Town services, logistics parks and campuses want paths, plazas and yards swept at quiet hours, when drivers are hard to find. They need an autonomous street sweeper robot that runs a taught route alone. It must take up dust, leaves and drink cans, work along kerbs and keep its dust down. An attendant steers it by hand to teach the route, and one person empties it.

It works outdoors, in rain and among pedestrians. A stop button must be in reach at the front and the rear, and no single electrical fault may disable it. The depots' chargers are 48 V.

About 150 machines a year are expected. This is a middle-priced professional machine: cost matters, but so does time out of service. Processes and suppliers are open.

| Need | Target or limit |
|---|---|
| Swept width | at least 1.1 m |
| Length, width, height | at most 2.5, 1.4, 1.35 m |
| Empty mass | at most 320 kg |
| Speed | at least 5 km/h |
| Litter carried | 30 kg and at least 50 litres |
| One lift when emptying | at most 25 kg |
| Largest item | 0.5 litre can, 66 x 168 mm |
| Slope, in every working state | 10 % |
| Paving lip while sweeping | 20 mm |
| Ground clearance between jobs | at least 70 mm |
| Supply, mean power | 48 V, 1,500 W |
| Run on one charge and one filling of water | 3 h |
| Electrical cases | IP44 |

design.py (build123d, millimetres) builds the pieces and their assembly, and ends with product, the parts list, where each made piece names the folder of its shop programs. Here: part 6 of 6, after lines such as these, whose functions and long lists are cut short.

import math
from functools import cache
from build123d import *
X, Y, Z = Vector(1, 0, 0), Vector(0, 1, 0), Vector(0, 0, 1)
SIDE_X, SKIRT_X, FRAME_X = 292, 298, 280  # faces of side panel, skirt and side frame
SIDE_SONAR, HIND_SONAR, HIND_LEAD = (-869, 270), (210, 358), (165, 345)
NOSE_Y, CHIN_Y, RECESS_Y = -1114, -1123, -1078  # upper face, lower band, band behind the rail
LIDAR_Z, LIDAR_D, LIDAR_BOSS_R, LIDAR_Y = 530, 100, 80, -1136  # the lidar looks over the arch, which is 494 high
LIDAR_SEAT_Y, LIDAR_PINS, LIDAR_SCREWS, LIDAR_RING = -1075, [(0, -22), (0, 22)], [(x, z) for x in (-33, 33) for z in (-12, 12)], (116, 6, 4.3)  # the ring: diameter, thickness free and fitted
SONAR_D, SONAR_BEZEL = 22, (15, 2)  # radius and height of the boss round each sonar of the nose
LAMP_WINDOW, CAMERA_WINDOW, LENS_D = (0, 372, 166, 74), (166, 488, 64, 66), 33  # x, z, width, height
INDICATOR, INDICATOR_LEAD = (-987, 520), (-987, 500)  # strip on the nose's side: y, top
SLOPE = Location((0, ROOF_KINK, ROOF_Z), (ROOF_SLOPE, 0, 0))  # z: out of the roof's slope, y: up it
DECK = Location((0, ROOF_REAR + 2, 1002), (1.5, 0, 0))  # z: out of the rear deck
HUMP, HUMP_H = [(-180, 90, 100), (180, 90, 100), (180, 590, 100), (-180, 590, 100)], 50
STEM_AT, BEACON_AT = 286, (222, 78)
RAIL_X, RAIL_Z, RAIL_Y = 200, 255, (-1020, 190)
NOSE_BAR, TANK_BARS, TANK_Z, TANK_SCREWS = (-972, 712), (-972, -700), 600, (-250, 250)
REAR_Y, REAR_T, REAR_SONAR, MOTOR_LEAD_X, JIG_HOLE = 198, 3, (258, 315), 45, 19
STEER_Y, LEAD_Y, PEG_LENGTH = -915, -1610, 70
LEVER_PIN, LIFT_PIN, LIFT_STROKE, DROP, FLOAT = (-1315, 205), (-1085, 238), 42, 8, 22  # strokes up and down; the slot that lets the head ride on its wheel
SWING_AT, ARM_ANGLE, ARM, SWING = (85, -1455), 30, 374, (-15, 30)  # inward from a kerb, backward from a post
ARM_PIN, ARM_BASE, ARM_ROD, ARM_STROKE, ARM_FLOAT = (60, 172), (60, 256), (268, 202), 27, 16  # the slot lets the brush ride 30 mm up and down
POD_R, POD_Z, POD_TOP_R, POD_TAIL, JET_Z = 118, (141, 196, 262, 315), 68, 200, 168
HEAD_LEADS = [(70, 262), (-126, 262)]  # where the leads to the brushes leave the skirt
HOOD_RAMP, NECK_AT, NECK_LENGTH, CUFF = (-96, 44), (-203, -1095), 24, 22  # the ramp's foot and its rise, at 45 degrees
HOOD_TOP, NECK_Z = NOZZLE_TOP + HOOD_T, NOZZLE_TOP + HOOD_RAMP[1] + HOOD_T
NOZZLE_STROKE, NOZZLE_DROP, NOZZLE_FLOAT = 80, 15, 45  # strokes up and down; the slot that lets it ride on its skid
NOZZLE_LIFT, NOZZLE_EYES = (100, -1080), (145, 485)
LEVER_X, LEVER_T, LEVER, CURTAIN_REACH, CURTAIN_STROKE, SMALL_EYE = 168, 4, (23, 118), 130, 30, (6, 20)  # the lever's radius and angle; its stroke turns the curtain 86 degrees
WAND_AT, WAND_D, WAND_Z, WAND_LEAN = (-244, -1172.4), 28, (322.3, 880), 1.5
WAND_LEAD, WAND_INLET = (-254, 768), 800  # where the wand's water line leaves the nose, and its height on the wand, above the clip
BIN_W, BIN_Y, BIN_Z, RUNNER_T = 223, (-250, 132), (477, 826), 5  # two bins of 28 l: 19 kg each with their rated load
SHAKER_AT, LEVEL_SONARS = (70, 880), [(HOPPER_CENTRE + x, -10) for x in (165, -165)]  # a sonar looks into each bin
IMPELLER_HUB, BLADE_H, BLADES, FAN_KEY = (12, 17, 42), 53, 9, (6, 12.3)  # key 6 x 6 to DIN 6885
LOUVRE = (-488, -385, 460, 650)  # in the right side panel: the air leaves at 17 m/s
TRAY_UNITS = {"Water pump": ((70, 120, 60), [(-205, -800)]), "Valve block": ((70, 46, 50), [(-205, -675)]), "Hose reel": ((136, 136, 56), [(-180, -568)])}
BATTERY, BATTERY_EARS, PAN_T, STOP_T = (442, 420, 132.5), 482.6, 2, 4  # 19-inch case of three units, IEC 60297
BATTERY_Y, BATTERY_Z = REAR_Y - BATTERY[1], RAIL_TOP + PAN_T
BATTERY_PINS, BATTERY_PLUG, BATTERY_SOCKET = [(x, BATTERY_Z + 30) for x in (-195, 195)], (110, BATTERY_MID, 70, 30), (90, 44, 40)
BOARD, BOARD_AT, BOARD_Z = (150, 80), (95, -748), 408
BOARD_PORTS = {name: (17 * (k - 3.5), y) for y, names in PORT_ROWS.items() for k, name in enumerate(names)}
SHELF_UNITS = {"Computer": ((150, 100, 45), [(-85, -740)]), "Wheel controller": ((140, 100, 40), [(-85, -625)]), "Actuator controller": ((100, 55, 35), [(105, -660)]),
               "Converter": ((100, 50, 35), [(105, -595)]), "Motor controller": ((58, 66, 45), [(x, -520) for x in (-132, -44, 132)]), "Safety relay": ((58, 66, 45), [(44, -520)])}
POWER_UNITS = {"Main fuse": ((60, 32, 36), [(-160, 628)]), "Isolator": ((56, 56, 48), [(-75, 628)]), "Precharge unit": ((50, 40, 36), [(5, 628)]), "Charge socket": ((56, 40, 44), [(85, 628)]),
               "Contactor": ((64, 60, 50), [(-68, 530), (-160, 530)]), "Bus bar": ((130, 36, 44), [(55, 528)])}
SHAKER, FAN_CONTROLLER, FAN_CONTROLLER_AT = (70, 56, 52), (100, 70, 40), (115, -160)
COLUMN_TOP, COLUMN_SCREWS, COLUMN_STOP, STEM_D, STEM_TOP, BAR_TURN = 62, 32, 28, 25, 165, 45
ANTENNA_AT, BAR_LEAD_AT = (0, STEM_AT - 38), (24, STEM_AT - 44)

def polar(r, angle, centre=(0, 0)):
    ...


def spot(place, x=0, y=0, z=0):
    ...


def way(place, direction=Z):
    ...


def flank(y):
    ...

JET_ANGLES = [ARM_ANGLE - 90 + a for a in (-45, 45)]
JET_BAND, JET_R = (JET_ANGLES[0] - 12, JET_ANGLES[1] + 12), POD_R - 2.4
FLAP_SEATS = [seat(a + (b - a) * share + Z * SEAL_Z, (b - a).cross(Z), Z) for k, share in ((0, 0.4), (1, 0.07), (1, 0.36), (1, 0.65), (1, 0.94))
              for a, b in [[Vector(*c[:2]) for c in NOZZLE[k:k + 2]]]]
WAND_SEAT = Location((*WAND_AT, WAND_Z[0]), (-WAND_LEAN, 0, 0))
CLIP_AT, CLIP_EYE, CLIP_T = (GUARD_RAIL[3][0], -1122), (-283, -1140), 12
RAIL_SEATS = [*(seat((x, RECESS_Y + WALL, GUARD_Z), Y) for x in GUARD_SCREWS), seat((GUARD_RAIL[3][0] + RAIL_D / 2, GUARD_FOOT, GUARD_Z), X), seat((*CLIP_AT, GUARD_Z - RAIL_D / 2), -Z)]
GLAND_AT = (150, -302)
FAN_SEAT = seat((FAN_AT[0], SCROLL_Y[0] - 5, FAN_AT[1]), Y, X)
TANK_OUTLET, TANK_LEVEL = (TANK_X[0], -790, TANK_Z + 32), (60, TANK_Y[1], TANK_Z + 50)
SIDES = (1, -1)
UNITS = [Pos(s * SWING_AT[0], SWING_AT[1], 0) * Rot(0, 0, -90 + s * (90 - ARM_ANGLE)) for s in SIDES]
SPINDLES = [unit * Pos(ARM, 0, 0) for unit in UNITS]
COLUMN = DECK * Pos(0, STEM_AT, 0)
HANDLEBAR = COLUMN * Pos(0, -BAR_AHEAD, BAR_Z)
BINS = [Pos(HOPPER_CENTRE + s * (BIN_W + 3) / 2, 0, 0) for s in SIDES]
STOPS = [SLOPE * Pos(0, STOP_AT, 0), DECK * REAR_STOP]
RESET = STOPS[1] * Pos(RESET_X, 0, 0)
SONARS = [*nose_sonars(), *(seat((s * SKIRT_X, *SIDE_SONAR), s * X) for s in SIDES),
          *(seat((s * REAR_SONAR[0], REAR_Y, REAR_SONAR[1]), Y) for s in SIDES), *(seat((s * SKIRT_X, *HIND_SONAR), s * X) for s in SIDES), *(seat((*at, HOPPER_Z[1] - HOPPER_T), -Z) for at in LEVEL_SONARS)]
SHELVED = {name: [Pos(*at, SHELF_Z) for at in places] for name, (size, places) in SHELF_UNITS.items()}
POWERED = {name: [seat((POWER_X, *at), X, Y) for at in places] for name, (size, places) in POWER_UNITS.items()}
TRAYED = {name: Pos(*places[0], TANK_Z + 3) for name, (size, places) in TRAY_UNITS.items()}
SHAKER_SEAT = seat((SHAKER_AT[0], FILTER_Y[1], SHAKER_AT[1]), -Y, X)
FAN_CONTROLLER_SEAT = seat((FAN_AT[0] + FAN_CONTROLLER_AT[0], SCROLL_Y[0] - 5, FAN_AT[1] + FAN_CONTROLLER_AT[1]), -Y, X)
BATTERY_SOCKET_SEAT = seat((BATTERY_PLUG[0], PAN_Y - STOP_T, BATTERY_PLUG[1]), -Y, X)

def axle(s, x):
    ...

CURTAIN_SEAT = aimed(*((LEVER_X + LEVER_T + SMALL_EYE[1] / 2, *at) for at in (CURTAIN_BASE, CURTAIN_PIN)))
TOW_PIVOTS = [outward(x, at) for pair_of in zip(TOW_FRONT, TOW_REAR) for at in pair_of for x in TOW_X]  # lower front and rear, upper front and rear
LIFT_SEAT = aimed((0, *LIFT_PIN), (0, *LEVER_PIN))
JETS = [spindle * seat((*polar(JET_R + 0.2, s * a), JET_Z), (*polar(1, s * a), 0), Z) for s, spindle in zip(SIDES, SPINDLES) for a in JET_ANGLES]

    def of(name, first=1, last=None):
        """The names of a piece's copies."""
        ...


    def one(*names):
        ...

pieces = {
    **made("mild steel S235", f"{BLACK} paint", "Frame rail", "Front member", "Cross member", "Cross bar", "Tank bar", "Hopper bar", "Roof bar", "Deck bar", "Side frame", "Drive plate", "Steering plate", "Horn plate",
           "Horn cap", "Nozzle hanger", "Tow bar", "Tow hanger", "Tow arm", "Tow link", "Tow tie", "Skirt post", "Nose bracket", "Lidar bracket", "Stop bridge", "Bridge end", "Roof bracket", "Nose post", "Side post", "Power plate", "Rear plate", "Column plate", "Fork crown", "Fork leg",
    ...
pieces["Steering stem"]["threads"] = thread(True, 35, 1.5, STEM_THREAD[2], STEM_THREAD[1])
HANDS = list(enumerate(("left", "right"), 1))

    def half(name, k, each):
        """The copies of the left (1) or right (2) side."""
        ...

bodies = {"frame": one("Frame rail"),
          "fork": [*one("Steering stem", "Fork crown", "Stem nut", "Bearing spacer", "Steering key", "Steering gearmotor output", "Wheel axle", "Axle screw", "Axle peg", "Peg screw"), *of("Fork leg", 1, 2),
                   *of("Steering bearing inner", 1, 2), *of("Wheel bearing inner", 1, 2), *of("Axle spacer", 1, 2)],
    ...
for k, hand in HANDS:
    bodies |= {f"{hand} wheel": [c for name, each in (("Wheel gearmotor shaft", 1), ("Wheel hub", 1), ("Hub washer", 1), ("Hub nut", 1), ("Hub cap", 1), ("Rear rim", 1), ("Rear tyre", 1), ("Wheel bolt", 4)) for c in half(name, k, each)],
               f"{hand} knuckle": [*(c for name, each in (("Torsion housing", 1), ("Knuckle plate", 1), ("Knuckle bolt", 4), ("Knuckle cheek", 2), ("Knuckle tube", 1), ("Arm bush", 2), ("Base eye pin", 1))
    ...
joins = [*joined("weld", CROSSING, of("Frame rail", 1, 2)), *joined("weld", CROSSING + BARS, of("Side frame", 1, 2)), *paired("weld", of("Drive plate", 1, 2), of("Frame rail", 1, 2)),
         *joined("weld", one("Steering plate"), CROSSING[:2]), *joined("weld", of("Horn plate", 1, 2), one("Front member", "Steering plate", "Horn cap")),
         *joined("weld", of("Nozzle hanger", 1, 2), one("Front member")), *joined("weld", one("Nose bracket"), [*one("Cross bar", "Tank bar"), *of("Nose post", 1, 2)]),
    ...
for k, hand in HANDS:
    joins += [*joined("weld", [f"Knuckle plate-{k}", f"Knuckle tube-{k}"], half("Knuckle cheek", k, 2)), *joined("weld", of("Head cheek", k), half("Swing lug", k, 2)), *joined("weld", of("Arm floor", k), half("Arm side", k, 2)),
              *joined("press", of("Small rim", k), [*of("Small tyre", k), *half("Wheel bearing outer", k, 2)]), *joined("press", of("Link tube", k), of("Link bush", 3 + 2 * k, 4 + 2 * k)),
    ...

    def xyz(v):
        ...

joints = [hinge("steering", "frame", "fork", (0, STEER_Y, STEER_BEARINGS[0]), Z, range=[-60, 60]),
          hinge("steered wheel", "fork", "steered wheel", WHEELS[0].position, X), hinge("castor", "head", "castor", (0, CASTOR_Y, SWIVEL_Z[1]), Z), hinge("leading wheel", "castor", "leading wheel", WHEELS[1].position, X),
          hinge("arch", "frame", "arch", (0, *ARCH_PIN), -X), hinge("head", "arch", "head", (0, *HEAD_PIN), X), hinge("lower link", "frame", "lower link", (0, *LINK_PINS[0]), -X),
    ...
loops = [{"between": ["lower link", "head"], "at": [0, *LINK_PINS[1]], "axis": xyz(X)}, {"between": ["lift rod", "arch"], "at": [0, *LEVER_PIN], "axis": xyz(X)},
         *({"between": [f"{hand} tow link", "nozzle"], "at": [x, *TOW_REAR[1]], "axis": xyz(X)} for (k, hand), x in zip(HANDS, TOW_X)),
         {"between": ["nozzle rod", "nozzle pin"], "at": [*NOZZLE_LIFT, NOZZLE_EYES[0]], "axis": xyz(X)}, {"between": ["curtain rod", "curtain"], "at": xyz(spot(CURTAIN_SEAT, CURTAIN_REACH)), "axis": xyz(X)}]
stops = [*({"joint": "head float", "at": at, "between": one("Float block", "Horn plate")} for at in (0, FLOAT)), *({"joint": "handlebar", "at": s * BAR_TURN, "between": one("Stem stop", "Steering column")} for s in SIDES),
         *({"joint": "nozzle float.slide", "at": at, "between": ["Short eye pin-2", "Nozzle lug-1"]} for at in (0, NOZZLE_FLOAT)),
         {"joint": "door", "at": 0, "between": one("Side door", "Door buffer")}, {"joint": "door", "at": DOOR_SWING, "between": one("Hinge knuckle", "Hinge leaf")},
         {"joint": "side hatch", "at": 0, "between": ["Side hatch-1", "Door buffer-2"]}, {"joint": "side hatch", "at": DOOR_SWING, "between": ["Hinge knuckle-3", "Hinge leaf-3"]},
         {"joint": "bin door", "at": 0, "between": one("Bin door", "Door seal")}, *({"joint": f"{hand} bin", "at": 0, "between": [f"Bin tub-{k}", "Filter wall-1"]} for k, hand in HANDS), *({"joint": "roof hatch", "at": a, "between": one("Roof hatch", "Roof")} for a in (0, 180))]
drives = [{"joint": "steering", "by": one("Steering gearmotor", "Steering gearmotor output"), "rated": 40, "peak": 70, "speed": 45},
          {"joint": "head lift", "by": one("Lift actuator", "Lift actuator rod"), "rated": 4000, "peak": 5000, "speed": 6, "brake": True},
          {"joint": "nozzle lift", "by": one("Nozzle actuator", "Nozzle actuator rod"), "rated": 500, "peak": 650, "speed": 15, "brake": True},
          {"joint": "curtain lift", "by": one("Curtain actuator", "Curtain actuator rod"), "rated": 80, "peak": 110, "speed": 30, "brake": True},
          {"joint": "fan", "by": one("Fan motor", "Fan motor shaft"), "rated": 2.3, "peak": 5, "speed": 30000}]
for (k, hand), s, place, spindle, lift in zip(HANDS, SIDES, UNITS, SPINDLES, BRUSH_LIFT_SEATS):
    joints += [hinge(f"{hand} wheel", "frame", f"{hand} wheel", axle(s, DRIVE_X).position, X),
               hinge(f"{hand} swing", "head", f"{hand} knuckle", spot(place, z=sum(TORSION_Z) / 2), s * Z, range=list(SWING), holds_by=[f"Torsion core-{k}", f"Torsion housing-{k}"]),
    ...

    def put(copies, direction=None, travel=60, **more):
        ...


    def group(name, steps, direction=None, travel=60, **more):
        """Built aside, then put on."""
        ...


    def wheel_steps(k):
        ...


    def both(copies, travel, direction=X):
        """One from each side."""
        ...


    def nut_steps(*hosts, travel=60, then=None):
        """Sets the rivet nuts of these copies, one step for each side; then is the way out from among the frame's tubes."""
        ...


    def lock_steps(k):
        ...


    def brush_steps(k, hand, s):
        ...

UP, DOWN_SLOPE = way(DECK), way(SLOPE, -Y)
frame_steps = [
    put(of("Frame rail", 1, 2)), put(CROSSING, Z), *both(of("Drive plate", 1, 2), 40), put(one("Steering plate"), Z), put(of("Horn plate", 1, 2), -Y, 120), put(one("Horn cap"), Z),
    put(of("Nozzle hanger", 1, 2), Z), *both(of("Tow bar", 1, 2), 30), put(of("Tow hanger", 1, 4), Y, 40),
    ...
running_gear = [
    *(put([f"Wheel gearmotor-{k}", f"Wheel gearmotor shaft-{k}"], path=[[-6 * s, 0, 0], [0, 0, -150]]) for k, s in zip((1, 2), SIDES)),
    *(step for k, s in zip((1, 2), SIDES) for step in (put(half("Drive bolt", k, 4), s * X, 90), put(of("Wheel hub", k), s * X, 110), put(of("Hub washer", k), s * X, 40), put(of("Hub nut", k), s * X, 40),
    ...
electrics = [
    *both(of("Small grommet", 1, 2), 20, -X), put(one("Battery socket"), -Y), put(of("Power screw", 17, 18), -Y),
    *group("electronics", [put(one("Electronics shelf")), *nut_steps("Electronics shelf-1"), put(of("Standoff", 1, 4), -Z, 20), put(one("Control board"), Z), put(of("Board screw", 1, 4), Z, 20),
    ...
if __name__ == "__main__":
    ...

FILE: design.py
    def tow_pin_steps(first, *way_out):
        """A pivot of each side."""
        return [put(of(name, first + k), path=[xyz(s * travel * X), *way_out]) for name, travel in (("Tow pin", 32), ("Tow nut", -15)) for k, s in enumerate(SIDES)]

    front_end = [
        put(one("Lift actuator", "Lift actuator rod"), -Y, 300), *both(of("Float block", 1, 2), 20), *both(of("Float washer", 1, 2), 20), put(one("Lift pin"), X, 120), put(one("Eye nut"), -X, 25),
        *group("tow arms", [put(one("Tow tie")), *both(of("Tow arm", 1, 2), 20), *both(of("Tow bush", 1, 2), 20), *both(of("Tow bush", 3, 4), 20)], -Z, 120), *tow_pin_steps(1, [0, -200, 0]),
        *(step for k in (1, 2) for step in group(f"tow link {k}", [put(of("Tow link", k)), put([f"Tow bush-{4 + k}", f"Tow bush-{6 + k}"], way(TOW_PIVOTS[k - 1]), 20)], path=[[0, 0, 45], [0, -200, 0]])),
        *tow_pin_steps(5, [0, -200, 0]),
        *group("front skirt", [put(one("Front skirt")), put(one("Left ledge", "Right ledge"), Z), put(of("Nozzle neck", 2), -Z), *both(of("Skirt post", 1, 2), 30, -X), put(of("Large grommet", 1, 2), -Y, 20)], -Y, 420),
        put(of("Ledge screw", 1, 4), Z, 30), put(of("Front skirt screw", 1, 2), -Y, 30), *both(of("Front skirt screw", 3, 4), 30, -X),
        put(one("Nozzle actuator", "Nozzle actuator rod"), -Z, 400), put(of("Short eye pin", 3), X, 50), put(of("Eye nut", 4), -X, 25),
        put(one("Lidar"), -Y), put(of("Lidar screw", 1, 4), Y, 20), put(one("Lidar ring"), -Y, 20),
        *group("nose", [put(one("Nose")), *(put(of("Sonar", k), way(at), 30) for k, at in enumerate(SONARS[:5], 1)), put(one("Head lamp", "Camera"), Y, 200),
                        put(one("Lamp window", "Camera window"), -Y, 30), put(of("Sensor screw", 1, 8), -Y, 30), *both(of("Indicator strip", 1, 2), 20), put(["Small grommet-5", *of("Push rivet", 1, 2)], -Y, 20)], -Y, 250),
        put(of("Nose screw", 1, 2), -Y, 40), *both(of("Nose side screw", 1, 2), 30)]

    curtain_steps = [put(one("Curtain strip")), put(one("Curtain lever"), -Y, 20)]
    nozzle_steps = [
        put(one("Nozzle hood")), put(one("Nozzle wall"), -Z), put(one("Nozzle brow"), -Y), put(one("Hood hinge", "Curtain hinge"), -Y), put([*one("Nozzle neck", "Actuator lug"), *of("Nozzle lug", 1, 2), *of("Tow lug", 1, 4)], Z),
        put(of("Curtain nut", 7, 13), -Z, 30), put(one("Nozzle flap"), -Z, 80), put(one("Flap band"), Y, 30), *(put(of("Curtain screw", k), way(at), 30) for k, at in enumerate(FLAP_SEATS, 7)),
        put(one("Nozzle skid"), -X, 20), put(of("Skid screw", 1, 2), -X, 30), put(of("Curtain screw", 1, 6), path=[[0, 18, 0], [0, 0, -70]]), put(one("Nozzle curtain"), -Y, 30), *group("curtain strip", curtain_steps, -Y, 30),
        put(of("Curtain nut", 1, 6), -Y, 30), put(one("Curtain actuator", "Curtain actuator rod"), X, 40), put(of("Small eye pin", 1, 2), X, 40), put(of("Hose clamp", 4), Z, 40), put(["Nozzle hose-1", *of("Hose cuff", 1, 2)], Z, 40), put(of("Hose clamp", 3), Z, 40)]
    suction = [
        *group("hose", [put(one("Socket flange")), put(one("Hose socket"), Z), put(one("Wand holder"), Z), put(one("Hose spigot"), Z, 130), put(of("Hose clamp", 2), Z),
                        put(one("Suction hose"), Z), put(one("Hose clamp"), Y, 50)], -Y, 300), put(of("Socket screw", 1, 3), -Z, 30),
        *group("nozzle", nozzle_steps, -Z, 330), put(of("Eye nut", 3), path=[[0, 0, 38], [0, 90, 0], [0, 0, -250]]),
        put(of("Short eye pin", 2), path=[[-48, 0, 0], [0, 32, 0], [0, 0, -200]]),
        *tow_pin_steps(3, [0, 40, 0], [0, 0, -200]), *tow_pin_steps(7, [0, 40, 0], [0, 0, -270]), put(one("Rail spacer"), -X, 30),
        *group("guard rail", [put(one("Guard rail")), *(put(of("Rail post", k), way(at), 40) for k, at in enumerate(RAIL_SEATS, 1)), put(one("Rail plug"), Y, 20), put(one("Rail cover"), X, 70), put(one("Wand clip"), -Z, 30), put(one("Clip washer"), -Z, 30), put(one("Clip screw"), -Z, 40)], -Y, 400),
        put([*of("Rail screw", 1, 2), *one("Cover screw")], Y, 30), put(one("Rail foot screw"), X, 50), put(one("Spray wand"), way(WAND_SEAT), 420)]
    sweeping_head = [
        *group("lower link", [put(of("Link tube", 1, 2)), *both(of("Link plate", 1, 2), 30), *both(of("Link bush", 5, 6), 20), *both(of("Link bush", 7, 8), 20)], -Z, 100),
        put(of("Link pin", 2), X, 120), put(of("Link nut", 2), -X, 30),
        *group("head", [put(one("Head top plate")), *both(of("Head cheek", 1, 2), 30), put(one("Head bottom plate"), Y), *(put(half("Swing lug", k, 2), s * X) for k, s in zip((1, 2), SIDES)),
                        put([*of("Head lug", 1, 2), *of("Housing post", 1, 4)], Z), put(one("Swivel ring", "Swivel hub"), -Z), put(of("Swivel screw", 1, 4), Z, 120),
                        *group("castor", [put(one("Castor crown")), put(of("Fork leg", 3, 4), -Z, 30)], -Z), put(of("Crown screw", 1, 4), -Z, 180), *group("leading wheel", wheel_steps(2), -Z, 200),
                        *both(of("Axle screw", 2, 3), 40), *group("fender", [put(one("Left fender")), put(one("Right fender"), -X)], path=[[0, 0, -40], [0, -240, 0]]), put(of("Fender screw", 1, 4), -Z, 170)], -Y, 200),
        put(of("Link pin", 3), X, 130), put(of("Link nut", 3), -X, 40), *(step for (k, hand), s in zip(HANDS, SIDES) for step in brush_steps(k, hand, s)),
        put(one("Left head housing"), Z, 200), put(one("Right head housing"), Z, 200), put(of("Housing screw", 1, 4), Z, 30),
        *group("arch", [put(one("Arch link")), *both(of("Link bush", 1, 2), 20), *both(of("Link bush", 3, 4), 20)], Z, 300), put(of("Arch spacer", 1, 2), Z, 60),
        put(one("Link pin"), X, 120), put(one("Link nut"), -X, 30), put(one("Head pin"), X, 70), put(of("Link nut", 4), -X, 40), put(one("Short eye pin"), X, 70), put(of("Eye nut", 2), -X, 40),
        *both(one("Left arch cheek", "Right arch cheek"), 60), put(of("Cheek screw", 1, 3), -X, 80)]
    door_steps = [step for k, name, leaf, cover in ((1, "door", "Side door", "Door plate"), (2, "side hatch", "Side hatch", "Hatch window")) for step in (
        *group(name, [put(one(leaf)), *nut_steps(f"{leaf}-1"), *(put([f"Hinge leaf-{n}", f"Hinge knuckle-{n}"], -X, 30) for n in (2 * k - 1, 2 * k)), put(one(cover), X, 20), put(half("Plate screw", k, 4), X, 20), *lock_steps(k)],
               path=[[0, 25, 0] if k == 1 else [0, 0, -25], [60, 0, 0]]), put(half("Hinge screw", k, 4), X, 30))]
    wings = [step for (k, hand), s in zip(HANDS, SIDES) for step in (
        *group(f"{hand} wing", [put(one(f"{hand.title()} wing")), put(half("Wing post", k, 3), -s * X, 40)], s * X, 60), put(half("Wing screw", k, 3), -s * X, 30))]
    side_covers = [step for (k, hand), s in zip(HANDS, SIDES) for step in (
        *group(f"{hand} skirt", [put(one(f"{hand.title()} skirt")), put([f"Sonar-{5 + k}", f"Sonar-{9 + k}", *of("Push rivet", 2 * k + 1, 2 * k + 2)], s * X, 30)], s * X, 100), put(half("Skirt screw", k, 5), s * X, 40),
        put(one(f"{hand.title()} side panel"), s * X, 60), put(half("Panel screw", k, 8), s * X, 30))] + [put(one("Exhaust louvre"), -X, 80)]
    water_and_air = [
        *group("tank tray", [put(one("Tank tray")), put([*of("Tank stop", 1, 2), *of("Tank cheek", 1, 2)], Z), *nut_steps("Tank tray-1"), put(of("Large grommet", 3), Z, 20), put(one(*TRAY_UNITS), Z), put(of("Unit screw", 17, 22), Z, 70)],
               path=[[0, 110, 70], [0, 1100, 0]]), put(of("Tank tray screw", 1, 4), -Z, 60),
        *group("tank", [put(one("Water tank")), put(one("Tank outlet"), -X, 30), put(one("Level switch"), Y, 50), put(one("Tank cap"), Z, 30)], path=[[0, 0, 28], [0, 30, 0], [0, 0, 450]]),
        put(one("Tank strap"), Z, 400), put(of("Strap screw", 1, 2), Z, 30),
        *group("hopper", [put(one("Hopper floor")), put(of("Bin guide", 1, 4), Z, 260), *group("filter wall", [put(one("Filter wall")), put(of("Filter nut", 1, 5), -Y, 20)], Z, 300),
                          *group("hopper roof", [put(one("Hopper roof")), put(one("Inlet baffle", "Litter wall"), -Z, 260), put([*one("Bin ridge"), *of("Shed strip", 1, 2)], -Z, 260),
                                                 put(of("Hopper tab", 1, 2), Z)], Z, 260), put(one("Hopper front"), -Y),
                          put(one("Hopper flange"), Y), put(of("Door pin", 1, 2), Y), put(one("Inlet duct"), -Y, 200), put(one("Inlet spout"), path=[[20, 8, 0], [0, 0, -140], [0, 420, 0]]),
                          put(one("Fan scroll"), -Y, 100), put(one("Scroll tongue"), -Y, 100), put(of("Scroll post", 1, 4), -Y, 100),
                          put(one("Door seal"), Y, 20), put(of("Small grommet", 3), Z, 20), put(of("Sonar", 12, 13), path=[[0, 0, -160], [0, 400, 0]]),
                          *group("fan", [put(one("Fan plate")), put(one("Fan motor", "Fan motor shaft"), -Y), put(of("Fan screw", 1, 4), Y, 30), put(one("Fan controller"), -Y), put(of("Power screw", 15, 16), -Y),
                                         *group("impeller", [put(one("Impeller disc")), put(one("Impeller hub"), Y), put(of("Impeller blade", 1, BLADES), Y), put(one("Impeller ring"), Y)], Y),
                                         put(one("Impeller washer"), Y, 50), put(one("Impeller screw"), Y, 50)], -Y, 100), put(of("Fan screw", 5, 8), -Y, 30)], Y, 1100),
        put(of("Hopper screw", 1, 2), Y, 30), put(of("Hopper screw", 3, 4), way(DECK, Y), 30),
        *group("filter", [put(one("Leaf screen")), *nut_steps("Leaf screen-1"), put(one("Filter shaker"), -Y), put(of("Unit screw", 23, 24), -Y, 70), put(one("Panel filter"), -Y)],
               path=[[0, 0, -87], [0, 600, 0]]), put(of("Filter screw", 1, 5), Y, 120)]
    top_covers = [
        *group("roof", [put(one("Roof")), put(one("Hose cowl"), Z, 100), *group("hanger", [put(one("Hanger arm")), put(one("Hanger saddle"), -Z, 30), put(of("Saddle screw", 1, 2), Z, 50)], Z, 80),
                        put(of("Hanger screw", 1, 2), Z, 50), put(of("Hatch block", 1, 2), way(SLOPE), 30), put(of("Block screw", 1, 2), -way(SLOPE), 30), put(one("Legend plate"), way(SLOPE)), put(one("Stop button"), way(SLOPE)),
                        put(one("Stop button nut"), -way(SLOPE))], Z, 300),
        put(of("Roof screw", 1, 2), Z, 40), put(of("Roof screw", 3, 4), way(SLOPE), 30), put(one("Roof hatch"), way(SLOPE), 40), *both(of("Hatch pin", 1, 2), 160, -DOWN_SLOPE),
        put(one("Steering column"), UP), put(of("Column screw", 1, 4), UP, 70), *group("stem", [put(one("Handlebar stem")), put(one("Angle magnet"), -UP, 20)], UP, 80), put(one("Stem stop"), way(DECK, Y), 40),
        *group("stop bridge", [put(one("Stop bridge")), *both(of("Bridge end", 1, 2), 20)], way(STOPS[1])), put(of("Bridge screw", 1, 2), -X, 30), put(of("Bridge screw", 3, 4), X, 30),
        *group("deck", [put(one("Rear deck")), put([*one("Beacon", "Antenna"), "Small grommet-4"], UP, 40), put(one("Beacon nut", "Antenna nut"), -UP, 30)], UP, 300), put(of("Deck screw", 1, 4), UP, 30),
        put(["Legend plate-2", "Reset button-1"], way(STOPS[1])), put(of("Stop button", 2), way(STOPS[1])), put(["Stop button nut-2", "Reset nut-1"], path=[xyz(-45 * way(STOPS[1])), [0, 0, -100], [0, 200, 0]]),
        *group("handlebar", [put(one("Bar clamp")), put(one("Handlebar"), X, 230), put(one("Bar display"), -X, 180), put(one("Thumb throttle"), -X, 160), put(one("Switch pod"), X, 160), *both(of("Grip", 1, 2), 130)], UP),
        *(step for k, hand in HANDS for step in group(f"{hand} bin", [
            put(of("Bin tub", k)), put(of("Bin front", k), Z), *both(half("Bin side", k, 2), 30), put(half("Bin grip", k, 2), X, 240), put(half("Bin runner", k, 2), -Z, 20), put(half("Runner screw", k, 6), -Z, 30),
            put(half("Runner nut", k, 6), Z, 30)], Y, 700)),
        *group("bin door", [put(one("Bin door")), *nut_steps("Bin door-1"), *(put([f"Latch barrel-{k}", f"Latch cam-{k}"], -Y, 30) for k in (1, 2)), put(of("Lock bezel", 3, 4), Y, 30), put(one("Tail cover"), Y),
                            put(of("Tail screw", 1, 4), Y, 60), put(one("Bin handle"), Y), put(of("Handle screw", 1, 2), -Y, 30)], Y, 200)]
    order = [*frame_steps, *running_gear, *electrics, put(one("Angle sensor"), -UP), put(of("Angle sensor screw", 1, 2), -UP, 40), put(of("Door buffer", 1, 2), X, 20), *door_steps,
             *front_end, *wings, *water_and_air, *suction, *sweeping_head, *side_covers, *top_covers, put(one("Battery"), Y, 500), put(of("Battery bolt", 1, 4), Y, 30)]

    def lead(d, *corners, finish="black rubber"):
        """A cable through its corners, rounded to 3.5 diameters; a body's name among them holds for the corners after it."""
        body, run = "frame", []
        for corner in corners:
            body, run = (corner, run) if isinstance(corner, str) else (body, [*run, (body, Vector(corner))])
        legs = [b[1] - a[1] for a, b in zip(run, run[1:])]
        through = [[run[0][0], xyz(run[0][1]), xyz(legs[0].normalized())]]
        for k, ((body, at), a, b) in enumerate(zip(run[1:], legs, legs[1:])):
            reach = min(max(3.6 * d * math.tan(math.radians(a.get_angle(b)) / 2), 2 * d), a.length * (0.9 if k == 0 else 0.48), b.length * (0.9 if k == len(legs) - 2 else 0.48))
            through += [[body, xyz(at - a.normalized() * reach), xyz(a.normalized())], [body, xyz(at + b.normalized() * reach), xyz(b.normalized())]]
        return {"d": d, "finish": finish, "through": [*through, [run[-1][0], xyz(run[-1][1]), xyz(legs[-1].normalized())]]}

    def socket(name, dx, z=490, k=0, row=-1):
        """Up from a socket of a unit on the shelf."""
        _, depth, height = SHELF_UNITS[name][0]
        at = spot(SHELVED[name][k], dx, row * (depth / 2 - 10), height)
        return [at, Vector(at.X, at.Y, z)]

    def terminal(name, toward, along=0, run=0, k=0, out=14):
        """On the edge of a unit on the power plate that faces toward, and so far on."""
        width, depth, _ = POWER_UNITS[name][0]
        at = spot(POWERED[name][k], z=out) + toward * (width if toward.Y else depth) / 2 + (Z if toward.Y else Y) * along
        return [at, at + toward * run] if run else [at]

    def branch(d, along, out, z, y, *end):
        """From a fuse of the bus bar down, forward along the left side, and up to a controller."""
        start, = terminal("Bus bar", -Z, along, out=out)
        return lead(d, start, (start.X, start.Y, z), (start.X, y, z), (start.X, y, Vector(end[0]).Z), *end)

    def port(name, z=480):
        """Down to a connector of the control board."""
        x, y = BOARD_AT[0] + BOARD_PORTS[name][0], BOARD_AT[1] + BOARD_PORTS[name][1]
        return [(x, y, z), (x, y, BOARD_Z + 1.6)]

    def over_hopper(x, *end):
        return [(x, -400, 969), (x, -470, 969), (x, -470, 505), *end]

    def to_brush(k, s, d, offset, start, *end, **look):
        """From the frame in a slack loop to the knuckle, then along the back of the arm into the pod."""
        on, hand = lambda x, y, z: spot(UNITS[k - 1], x, s * y, z), HANDS[k - 1][1]
        return lead(d, *start, f"{hand} knuckle", on(40, 66 + offset, 225 + offset), *(c if isinstance(c, str) else on(*c) for c in end), **look)

    def through_skirt(s, dx, dz):
        x, z = HEAD_LEADS[s < 0][0] + s * dx, HEAD_LEADS[0][1] + dz
        return [(s * (130 + dx), -955 + dz, 490), (s * (130 + dx), -955 + dz, z), ((x + s * 130) / 2, -1000, z), (x, -1050, z), (x, -1215, z), (s * (135 + dx), -1270, z - 95), (s * (85 + dx), -1340, z - 110)]

    # 48 V rail: battery with its own fuse, its socket, 125 A main fuse, isolator, two contactors in series, bus bar (25 mm2, 110 A at the peak).
    #   The precharge unit bridges the second contactor and closes it a second after the first.
    #   Each controller has its own fuse on the bus bar and its own lead. Wheel controller (2 x 30 A; 70 A, 2 x 10 mm2): both wheel gearmotors with their encoders.
    #   Fan controller (70 A; 70 A, 2 x 10 mm2): the fan, 28 A rated and 62 A at the peak. Motor controllers 1 to 3 (30 A; 20 A, 2 x 2.5 mm2): right brush, steering, left brush, each with its Hall sensors.
    #   Actuator controller (6 x 8 A at 24 V; 15 A): head, nozzle, curtain and both brush actuators with their limit switches.
    #   Ahead of the contactors the bus bar also fuses the charge socket (50 A) and the converter (15 A).
    # 24 V rail: converter, 15 A. Computer: lidar, camera, antenna, switch pod, display, and the battery's CAN lead (state of charge, charging, warning of a cut-off). Safety relay.
    #   Control board (5 A): pump, shaker, both jet valves, lamp, beacon, left and right indicator, level switch, and the sonars, which it asks in turn by their addresses. CAN links board, computer and controllers.
    #   Throttle and angle sensor each give two signals that run against each other between 0.3 and 3 V, over pull-downs: a broken core reads out of range and stops the robot, as does the throttle's open hold-to-run contact.
    # The safety relay's two channels each run through a pole of both stop buttons and a contact of the charge socket, so that nothing moves while the charger's plug is in.
    #   Its contacts drop both contactors, open the leads from the wheel controller's brake outputs to both brake coils, open both safe-torque-off loops through all six controllers,
    #   and cut pump, shaker and valves: the brakes fall in at once, whatever the coasting fan feeds into the bus. No program can start it again: only the reset button does,
    #   and only if both mirror contacts show the contactors open.
    # A black lead holds all the cores that its unit needs. Ties on frame, knuckles and arms, and the splices of leads that share a plug, are left out
    RED, WATER, OVER_BATTERY = {"finish": "red rubber"}, {"finish": "black plastic"}, BATTERY_Z + BATTERY[2] + 11
    PUMP, VALVES, REEL = TRAYED.values()
    cables = [
        lead(9, *(spot(BATTERY_SOCKET_SEAT, 20, v, 14) for v in (BATTERY_SOCKET[1] / 2, 84)), (237, -240, 427), *terminal("Main fuse", -Y, run=50)[::-1], **RED),
        lead(9, *terminal("Main fuse", Y), *terminal("Isolator", -Y), **RED), lead(9, *terminal("Isolator", -Z, -5), *terminal("Contactor", Z, -12), **RED),
        lead(9, *terminal("Contactor", -Y), *terminal("Contactor", Y, k=1), **RED), lead(9, *terminal("Contactor", -Z, run=55, k=1), *terminal("Bus bar", -Z, -56, 65)[::-1], **RED),
        lead(9, *(spot(BATTERY_SOCKET_SEAT, 25, 8, v) for v in (BATTERY_SOCKET[2] - 8, 100)), (237, -330, 413), *terminal("Bus bar", -Z, -44, 97)[::-1]),
        lead(4, *(spot(BATTERY_SOCKET_SEAT, -25, -12, v) for v in (BATTERY_SOCKET[2], 80)), (0, -390, 455), (0, -480, 458), (0, -570, 510), *socket("Computer", -62, 510)[::-1]),
        lead(6, *terminal("Isolator", -Z, 18, 20, out=24), *terminal("Bus bar", Z, -56, 34, out=24)[::-1], **RED),
        lead(4, *terminal("Contactor", Z, 20, 26), *terminal("Precharge unit", -Z, -15, 22)[::-1], **RED), lead(4, *terminal("Precharge unit", -Z, 15), *terminal("Bus bar", Z, -35), **RED),
        lead(6, *terminal("Charge socket", -Z, 8), *terminal("Bus bar", Z, 38), **RED), lead(6, *terminal("Charge socket", -Z, -8), *terminal("Bus bar", Z, 22)),
        branch(14, -30, 26, 400, -600, *socket("Wheel controller", 50, 545)[::-1]), branch(14, -12, 26, 384, -482, spot(FAN_CONTROLLER_SEAT, FAN_CONTROLLER[0] / 2, 0, 25)),
        *(branch(7, 2 + 8 * k, 10, 400 - 8 * k, -545 + 9 * k, *socket("Motor controller", 16, 510 - 8 * k, k)[::-1]) for k in range(3)),
        branch(7, 26, 10, 376, -690, *socket("Actuator controller", 38, 490)[::-1]), branch(7, 34, 10, 368, -615, *socket("Converter", 35, 480)[::-1]),
        lead(5, *socket("Converter", -20, 500), *socket("Computer", 60, 500)[::-1]), lead(5, *socket("Converter", 15, 485), *port("supply", 485)),
        *(lead(4, *a, *b[::-1]) for a, b in ((port("CAN", 470)[::-1], socket("Computer", 48, 470)), (socket("Computer", 36, 480), socket("Wheel controller", 30, 480)),
                                              (socket("Wheel controller", 15, 470), socket("Motor controller", -21, 470)), (socket("Wheel controller", 40, 475), socket("Actuator controller", -40, 475)),
                                              *((socket("Motor controller", 8, 470, k), socket("Motor controller", -21, 470, k + 1)) for k in (0, 1)),
                                              (socket("Motor controller", 8, 470, 2), [spot(FAN_CONTROLLER_SEAT, 0, -FAN_CONTROLLER[1] / 2 - v, 20) for v in (0, 40)]),
                                              (socket("Converter", -35, 475), socket("Safety relay", -20, 475)), (socket("Safety relay", -12, 490), port("safety", 490)[::-1]))),
        *(lead(5, *terminal("Contactor", -Z, 20, 130, k, 40), (263, -560, 370), (255, -560, 485), *socket("Safety relay", 20 - 7 * k, 485)[::-1]) for k in (0, 1)),
        lead(4, *terminal("Charge socket", Z, run=34, out=32), (255, -300, 682), (240, -440, 560), (200, -497, 486), *socket("Safety relay", 20, 486, row=1)[::-1]),
        *(lead(5, axle(s, MOTOR_LEAD_X - 11).position + Z * 42, (s * (MOTOR_LEAD_X - 11), 0, RAIL_Z + 5), (s * (MOTOR_LEAD_X - 11), -330, RAIL_Z + 5), (22 + 10 * s, -400, 456), (30 + 4 * s, -465, 456),
               *socket("Safety relay", 4 * s - 14, 475, row=1)[::-1]) for s in SIDES),
        *(lead(5, *a, *b[::-1]) for a, b in ((socket("Safety relay", -2, 496, row=1), socket("Wheel controller", 60, 496)), (socket("Wheel controller", 4, 480), socket("Motor controller", -12, 480)),
                                              *((socket("Motor controller", -8, 478, k), socket("Motor controller", -13, 478, k + 1)) for k in (0, 1)),
                                              (socket("Motor controller", -8, 482, 2), socket("Actuator controller", 0, 482)),
                                              (socket("Safety relay", 5, 478, row=1), [spot(FAN_CONTROLLER_SEAT, -25, -FAN_CONTROLLER[1] / 2 - v, 20) for v in (0, 32)]))),
        lead(4, spot(RESET, z=-40), spot(RESET, z=-70), (189, 180, 972), *over_hopper(189, *socket("Safety relay", 12, 500, row=1)[::-1])),
        lead(4, *terminal("Precharge unit", Z, run=22, out=24), (247, -215, 670), (247, -215, 545), *terminal("Contactor", -Y, 15, k=1, out=24)),
        *(lead(10, axle(s, MOTOR_LEAD_X).position + Z * 42, (s * MOTOR_LEAD_X, 0, RAIL_Z + 5), (s * MOTOR_LEAD_X, -330, RAIL_Z + 5), (s * 88, -400, 434), (s * 88, -480, 434), (s * 88, -545, 520), *socket("Wheel controller", -25 + 15 * s, 520)[::-1]) for s in SIDES),
        lead(12, spot(FAN_SEAT, 60, 0, -22), spot(FAN_SEAT, FAN_CONTROLLER_AT[0], 0, -22), spot(FAN_CONTROLLER_SEAT, 0, FAN_CONTROLLER[1] / 2, 22)),
        lead(7, (0, STEER_Y + 28, 530), *socket("Motor controller", 0, 530, 1)[::-1]),
        lead(6, spot(LIFT_SEAT, 24, 0, 42), "lift case", spot(LIFT_SEAT, -5, 0, 42), "frame", (0, -1035, 250), (105, -1000, 250), (105, -935, 250), (105, -935, 500), *socket("Actuator controller", 20, 500)[::-1]),
        lead(7, "nozzle case", (NOZZLE_LIFT[0], NOZZLE_LIFT[1] + 17, 445), "frame", (NOZZLE_LIFT[0], -1030, 450), (NOZZLE_LIFT[0] - 8, -950, 440), (90, -860, 505), *socket("Actuator controller", -20, 505)[::-1]),
        lead(4, "curtain case", spot(CURTAIN_SEAT, 20, 0, 26), spot(CURTAIN_SEAT, 20, 0, 55), "frame", (200, -985, 170), (160, -945, 215), (160, -945, 495), *socket("Actuator controller", 30, 495)[::-1]),
        lead(5, (0, LIDAR_SEAT_Y, LIDAR_Z), (0, -1035, LIDAR_Z), (-20, -1005, 485), (-65, -960, 485), *socket("Computer", 0, 485)[::-1]),
        lead(4, (LAMP_WINDOW[0], CHIN_Y + 31, LAMP_WINDOW[1]), (0, -1040, LAMP_WINDOW[1]), (65, -980, 460), (75, -930, 500), *port("lamp", 500)),
        lead(5, (CAMERA_WINDOW[0], NOSE_Y + 36, CAMERA_WINDOW[1]), (CAMERA_WINDOW[0], -850, CAMERA_WINDOW[1]), *socket("Computer", 20, CAMERA_WINDOW[1])[::-1]),
        *(lead(4, spot(at, z=-14), spot(at, z=-60), (spot(at, z=-60).X, -1040, 475), (x, -975, 475), (x, -850, 475), *port("front sonars", 475)) for at, x in zip((*SONARS[:3], SONARS[4]), (65, 65, -70, 175))),
        lead(4, spot(SONARS[3], z=-14), (127, -1098, 368), (127, -1020, 368), (175, -975, 475), *port("front sonars", 475)),
        *(lead(4, spot(at, z=-14), spot(at, z=-55), spot(at, z=-55) + Z * 205, *port("front sonars", 475)) for at in SONARS[5:7]),
        *(lead(4, *start, (s * 238, 160, OVER_BATTERY), *((x, y, OVER_BATTERY) for x, y in ((100, 160), (100, -300), (200, -420), (200, -600))), (200, -600, 475), *port("rear sonars", 475))
          for s, rear, hind in zip(SIDES, SONARS[7:9], SONARS[9:11]) for start in ([spot(rear, z=-14), spot(rear, z=-50), (s * 238, 150, 350)],
                                                                                  [spot(hind, z=-10) - Y * SONAR_D / 2, (s * (SKIRT_X - 10), *HIND_LEAD), (s * 245, *HIND_LEAD)])),
        *(lead(4, spot(at, z=-14), spot(at, z=-34), *across, (175, -40, 972), (180, -190, 969), *over_hopper(180, *port("rear sonars", 505))) for at, across in zip(SONARS[11:], ([], [(-150, 20, 975), (165, 20, 975)]))),
        *(lead(3, (s * flank(INDICATOR[0]), *INDICATOR_LEAD), (s * 240, *INDICATOR_LEAD), (s * 200, -840, 500), *port(f"{hand} indicator", 500)) for (k, hand), s in zip(HANDS, SIDES)),
        lead(5, spot(STOPS[0], z=-44), spot(STOPS[0], z=-80), (80, -1010, 620), (80, -985, 520), (80, -900, 510), *socket("Safety relay", 4, 510)[::-1]),
        lead(5, spot(STOPS[1], z=-44), spot(STOPS[1], z=-75), (185, 180, 972), *over_hopper(185, *socket("Safety relay", -4, 505)[::-1])),
        lead(3, spot(DECK, *BEACON_AT, -18), (BEACON_AT[0], -357, 969), *over_hopper(210, *port("beacon", 505))),
        lead(3, spot(DECK, *ANTENNA_AT, HUMP_H - 12), spot(DECK, *ANTENNA_AT, 20), spot(DECK, 0, 180, 14), spot(DECK, 40, 150, -36), *over_hopper(162, *socket("Computer", -20, 505)[::-1])),
        lead(3, spot(COLUMN, 19, 0, -12), spot(COLUMN, 70, 0, -12), spot(COLUMN, 90, -50, -40), *over_hopper(166, *port("angle", 505))),
        *(lead(3, "handlebar", *(spot(HANDLEBAR, *c) for c in run), "frame", spot(DECK, BAR_LEAD_AT[0] + dx, BAR_LEAD_AT[1] + dy, HUMP_H + 14), spot(DECK, BAR_LEAD_AT[0] + dx, BAR_LEAD_AT[1] + dy, 20),
               spot(DECK, 60, 180, 14), spot(DECK, 80, 150, -36), *over_hopper(173 + dx, *end))
          for run, dx, dy, end in (([(-49, 4, -34), (-22, -6, -38), (16, -4, -56)], -2, 1.2, port("throttle", 505)), ([(44, 8, -30), (30, -6, -42)], 2, 1.2, socket("Computer", -35, 505)[::-1]),
                                   ([(-35, -22, 12), (-20, -48, 4), (30, -40, -14), (36, -22, -48)], 0, -2.2, socket("Computer", -50, 505)[::-1]))),
        lead(4, spot(SHAKER_SEAT, SHAKER[0] / 2, 0, 30), (*GLAND_AT, SHAKER_AT[1]), (*GLAND_AT, 972), *over_hopper(192, *port("shaker", 505))),
        lead(3, Vector(TANK_LEVEL) + Y * 8, Vector(TANK_LEVEL) + Y * 50, (198, -560, 650), (198, -470, 650), (198, -470, 505), *port("level", 505)),
        lead(4, spot(PUMP, 0, -57, 56), (-205, -926, TANK_Z + 59), (-205, -926, 515), (-150, -840, 515), *port("pump", 515)),
        *(lead(3, spot(VALVES, s * 4, -13, 50), spot(VALVES, s * 4, -13, 80), (-209 + s * 2, -920, 683), (-209 + s * 2, -920, 520), (-150, -840, 520), *port(f"{hand} valve", 520)) for (k, hand), s in zip(HANDS, SIDES)),
        lead(8, Vector(TANK_OUTLET) - X * 12, (spot(PUMP, 35).X, *TANK_OUTLET[1:]), **WATER), lead(8, spot(PUMP, 0, 60, 25), spot(VALVES, 0, -23, 25), **WATER), lead(6, spot(VALVES, 25, 23, 25), spot(REEL, 0, -68, 25), **WATER),
        lead(6, spot(REEL, -45, 0, 56), spot(REEL, -45, 0, 110), (WAND_LEAD[0], -900, WAND_LEAD[1]), (WAND_LEAD[0], -1044, WAND_LEAD[1]), (-271, -1062, 800), (-270, -1095, 850), (-258, -1128, 835),
             spot(WAND_SEAT, -5, WAND_D / 2 - 1, WAND_INLET - WAND_Z[0]), **WATER)]
    JET_LINES = [[spot(VALVES, 18, 8, 42), spot(VALVES, 18, 8, 92), (-198, -916, 695), (-198, -916, 545), (0, -860, 568), *through_skirt(1, 0, -8)],
                 [spot(VALVES, -18, 8, 42), spot(VALVES, -18, 8, 92), (-240, -900, 745), (-266, -1015, 820), (-276, -1060, 858), (-282, -1115, 810), (*CLIP_EYE, 735), (-283, -1146, 690), (-285, -1195, 490), (-285, -1212, 330),
                  (-270, -1240, 200), (-170, -1350, 160)]]
    for (k, hand), s, line in zip(HANDS, SIDES, JET_LINES):
        arm, jets = f"{hand} arm", [spot(at, z=-9) for at in JETS[2 * k - 2:2 * k]]
        cables += [to_brush(k, s, 8, 0, [*socket("Motor controller", 0, 490, 4 - 2 * k), *through_skirt(s, -5, 5)], (90, 60, 215), arm, (175, 31, 240), (290, 31, 240), (ARM - 36, 18, 240)),
                   to_brush(k, s, 5, 10, [*socket("Actuator controller", 8 * s, 490), *through_skirt(s, 6, 5)], (88, 70, 245), f"{hand} actuator", (100, 45, 268), (100, 18, 268)),
                   to_brush(k, s, 6, -8, line, (92, 52, 203), arm, (175, 30, 228), (282, 30, 232), (300, -40, 228), (ARM - 26, -62, JET_Z + 10), (ARM + polar(JET_R - 9, JET_ANGLES[0])[0], polar(JET_R - 9, JET_ANGLES[0])[1], JET_Z), **WATER),
                   lead(6, arm, jets[0], *(spot(SPINDLES[k - 1], *polar(r, s * a), JET_Z) for r, a in ((76, JET_ANGLES[0] + 8), (76, JET_ANGLES[1] - 8))), jets[1], **WATER)]

    def pose(roll, turns, swing=0, lift=0, steer=0, curtain=0):
        return {"roll": roll, "left brush": 360 * turns, "right brush": 360 * turns, "fan": 1080 * turns, "left swing": swing, "right swing": swing, "left brush lift": lift * ARM_STROKE,
                "right brush lift": lift * ARM_STROKE, "nozzle lift": lift * NOZZLE_STROKE, "head lift": lift * LIFT_STROKE, "steering": steer, "handlebar": steer,
                "curtain lift": curtain * CURTAIN_STROKE, "head float": 0, "nozzle float.slide": 0, "left brush float.slide": 0, "right brush float.slide": 0}

    product = {
        "name": "Autonomous street sweeper robot", "yearly": 150, "pieces": pieces, "bodies": bodies, "joins": joins, "joints": joints, "stops": stops, "loops": loops, "drives": drives,
        "rolls": {"along": [0, -1, 0], "wheels": [["left wheel", "Rear tyre-1"], ["right wheel", "Rear tyre-2"], ["steered wheel", "Small tyre-1"], ["leading wheel", "Small tyre-2"]]},
        "cables": cables, "order": order, "slings": [["Nozzle hose-1", "frame", "nozzle"]],
        "carries": [*({"on": [copy], "newtons": 150} for copy in of("Bin tub", 1, 2)), {"on": ["Water tank-1"], "newtons": 210}],
        "tools": [{"on": f"Bin tub-{k}", "at": xyz(spot(at, 0, sum(BIN_Y) / 2, sum(BIN_Z) / 2)), "payload_kg": 15} for k, at in enumerate(BINS, 1)],
        "show": [{"light": True, "seconds": 0.3}, {"move": pose(200, 1), "seconds": 0.7, "steady": True}, {"move": pose(400, 2, curtain=1), "seconds": 0.7, "steady": True},
                 {"move": pose(600, 3), "seconds": 0.7, "steady": True}, {"move": pose(800, 4, SWING[0]), "seconds": 0.7, "steady": True},
                 {"move": pose(1000, 5), "seconds": 0.7, "steady": True}, {"move": pose(1000, 5, lift=1), "seconds": 1.2}, {"move": pose(1000, 5, lift=1, steer=BAR_TURN), "seconds": 0.6},
                 {"move": pose(1000, 5, lift=1, steer=-BAR_TURN), "seconds": 0.8}, {"move": pose(1000, 5), "seconds": 1}],
        # The body sheds rain but is open underneath: ip holds for the cases of the electric units and the control board's cover
        "spec": {"grams": 280000, "volts": 48, "watts": 1500, "run_hours": 3, "ip": 44,
                 "flows": [{"of": "air", "in": [*NECK_AT, NECK_Z + 10], "out": [-SIDE_X + 20, sum(LOUVRE[:2]) / 2, sum(LOUVRE[2:]) / 2], "bore": 80}]},
    }
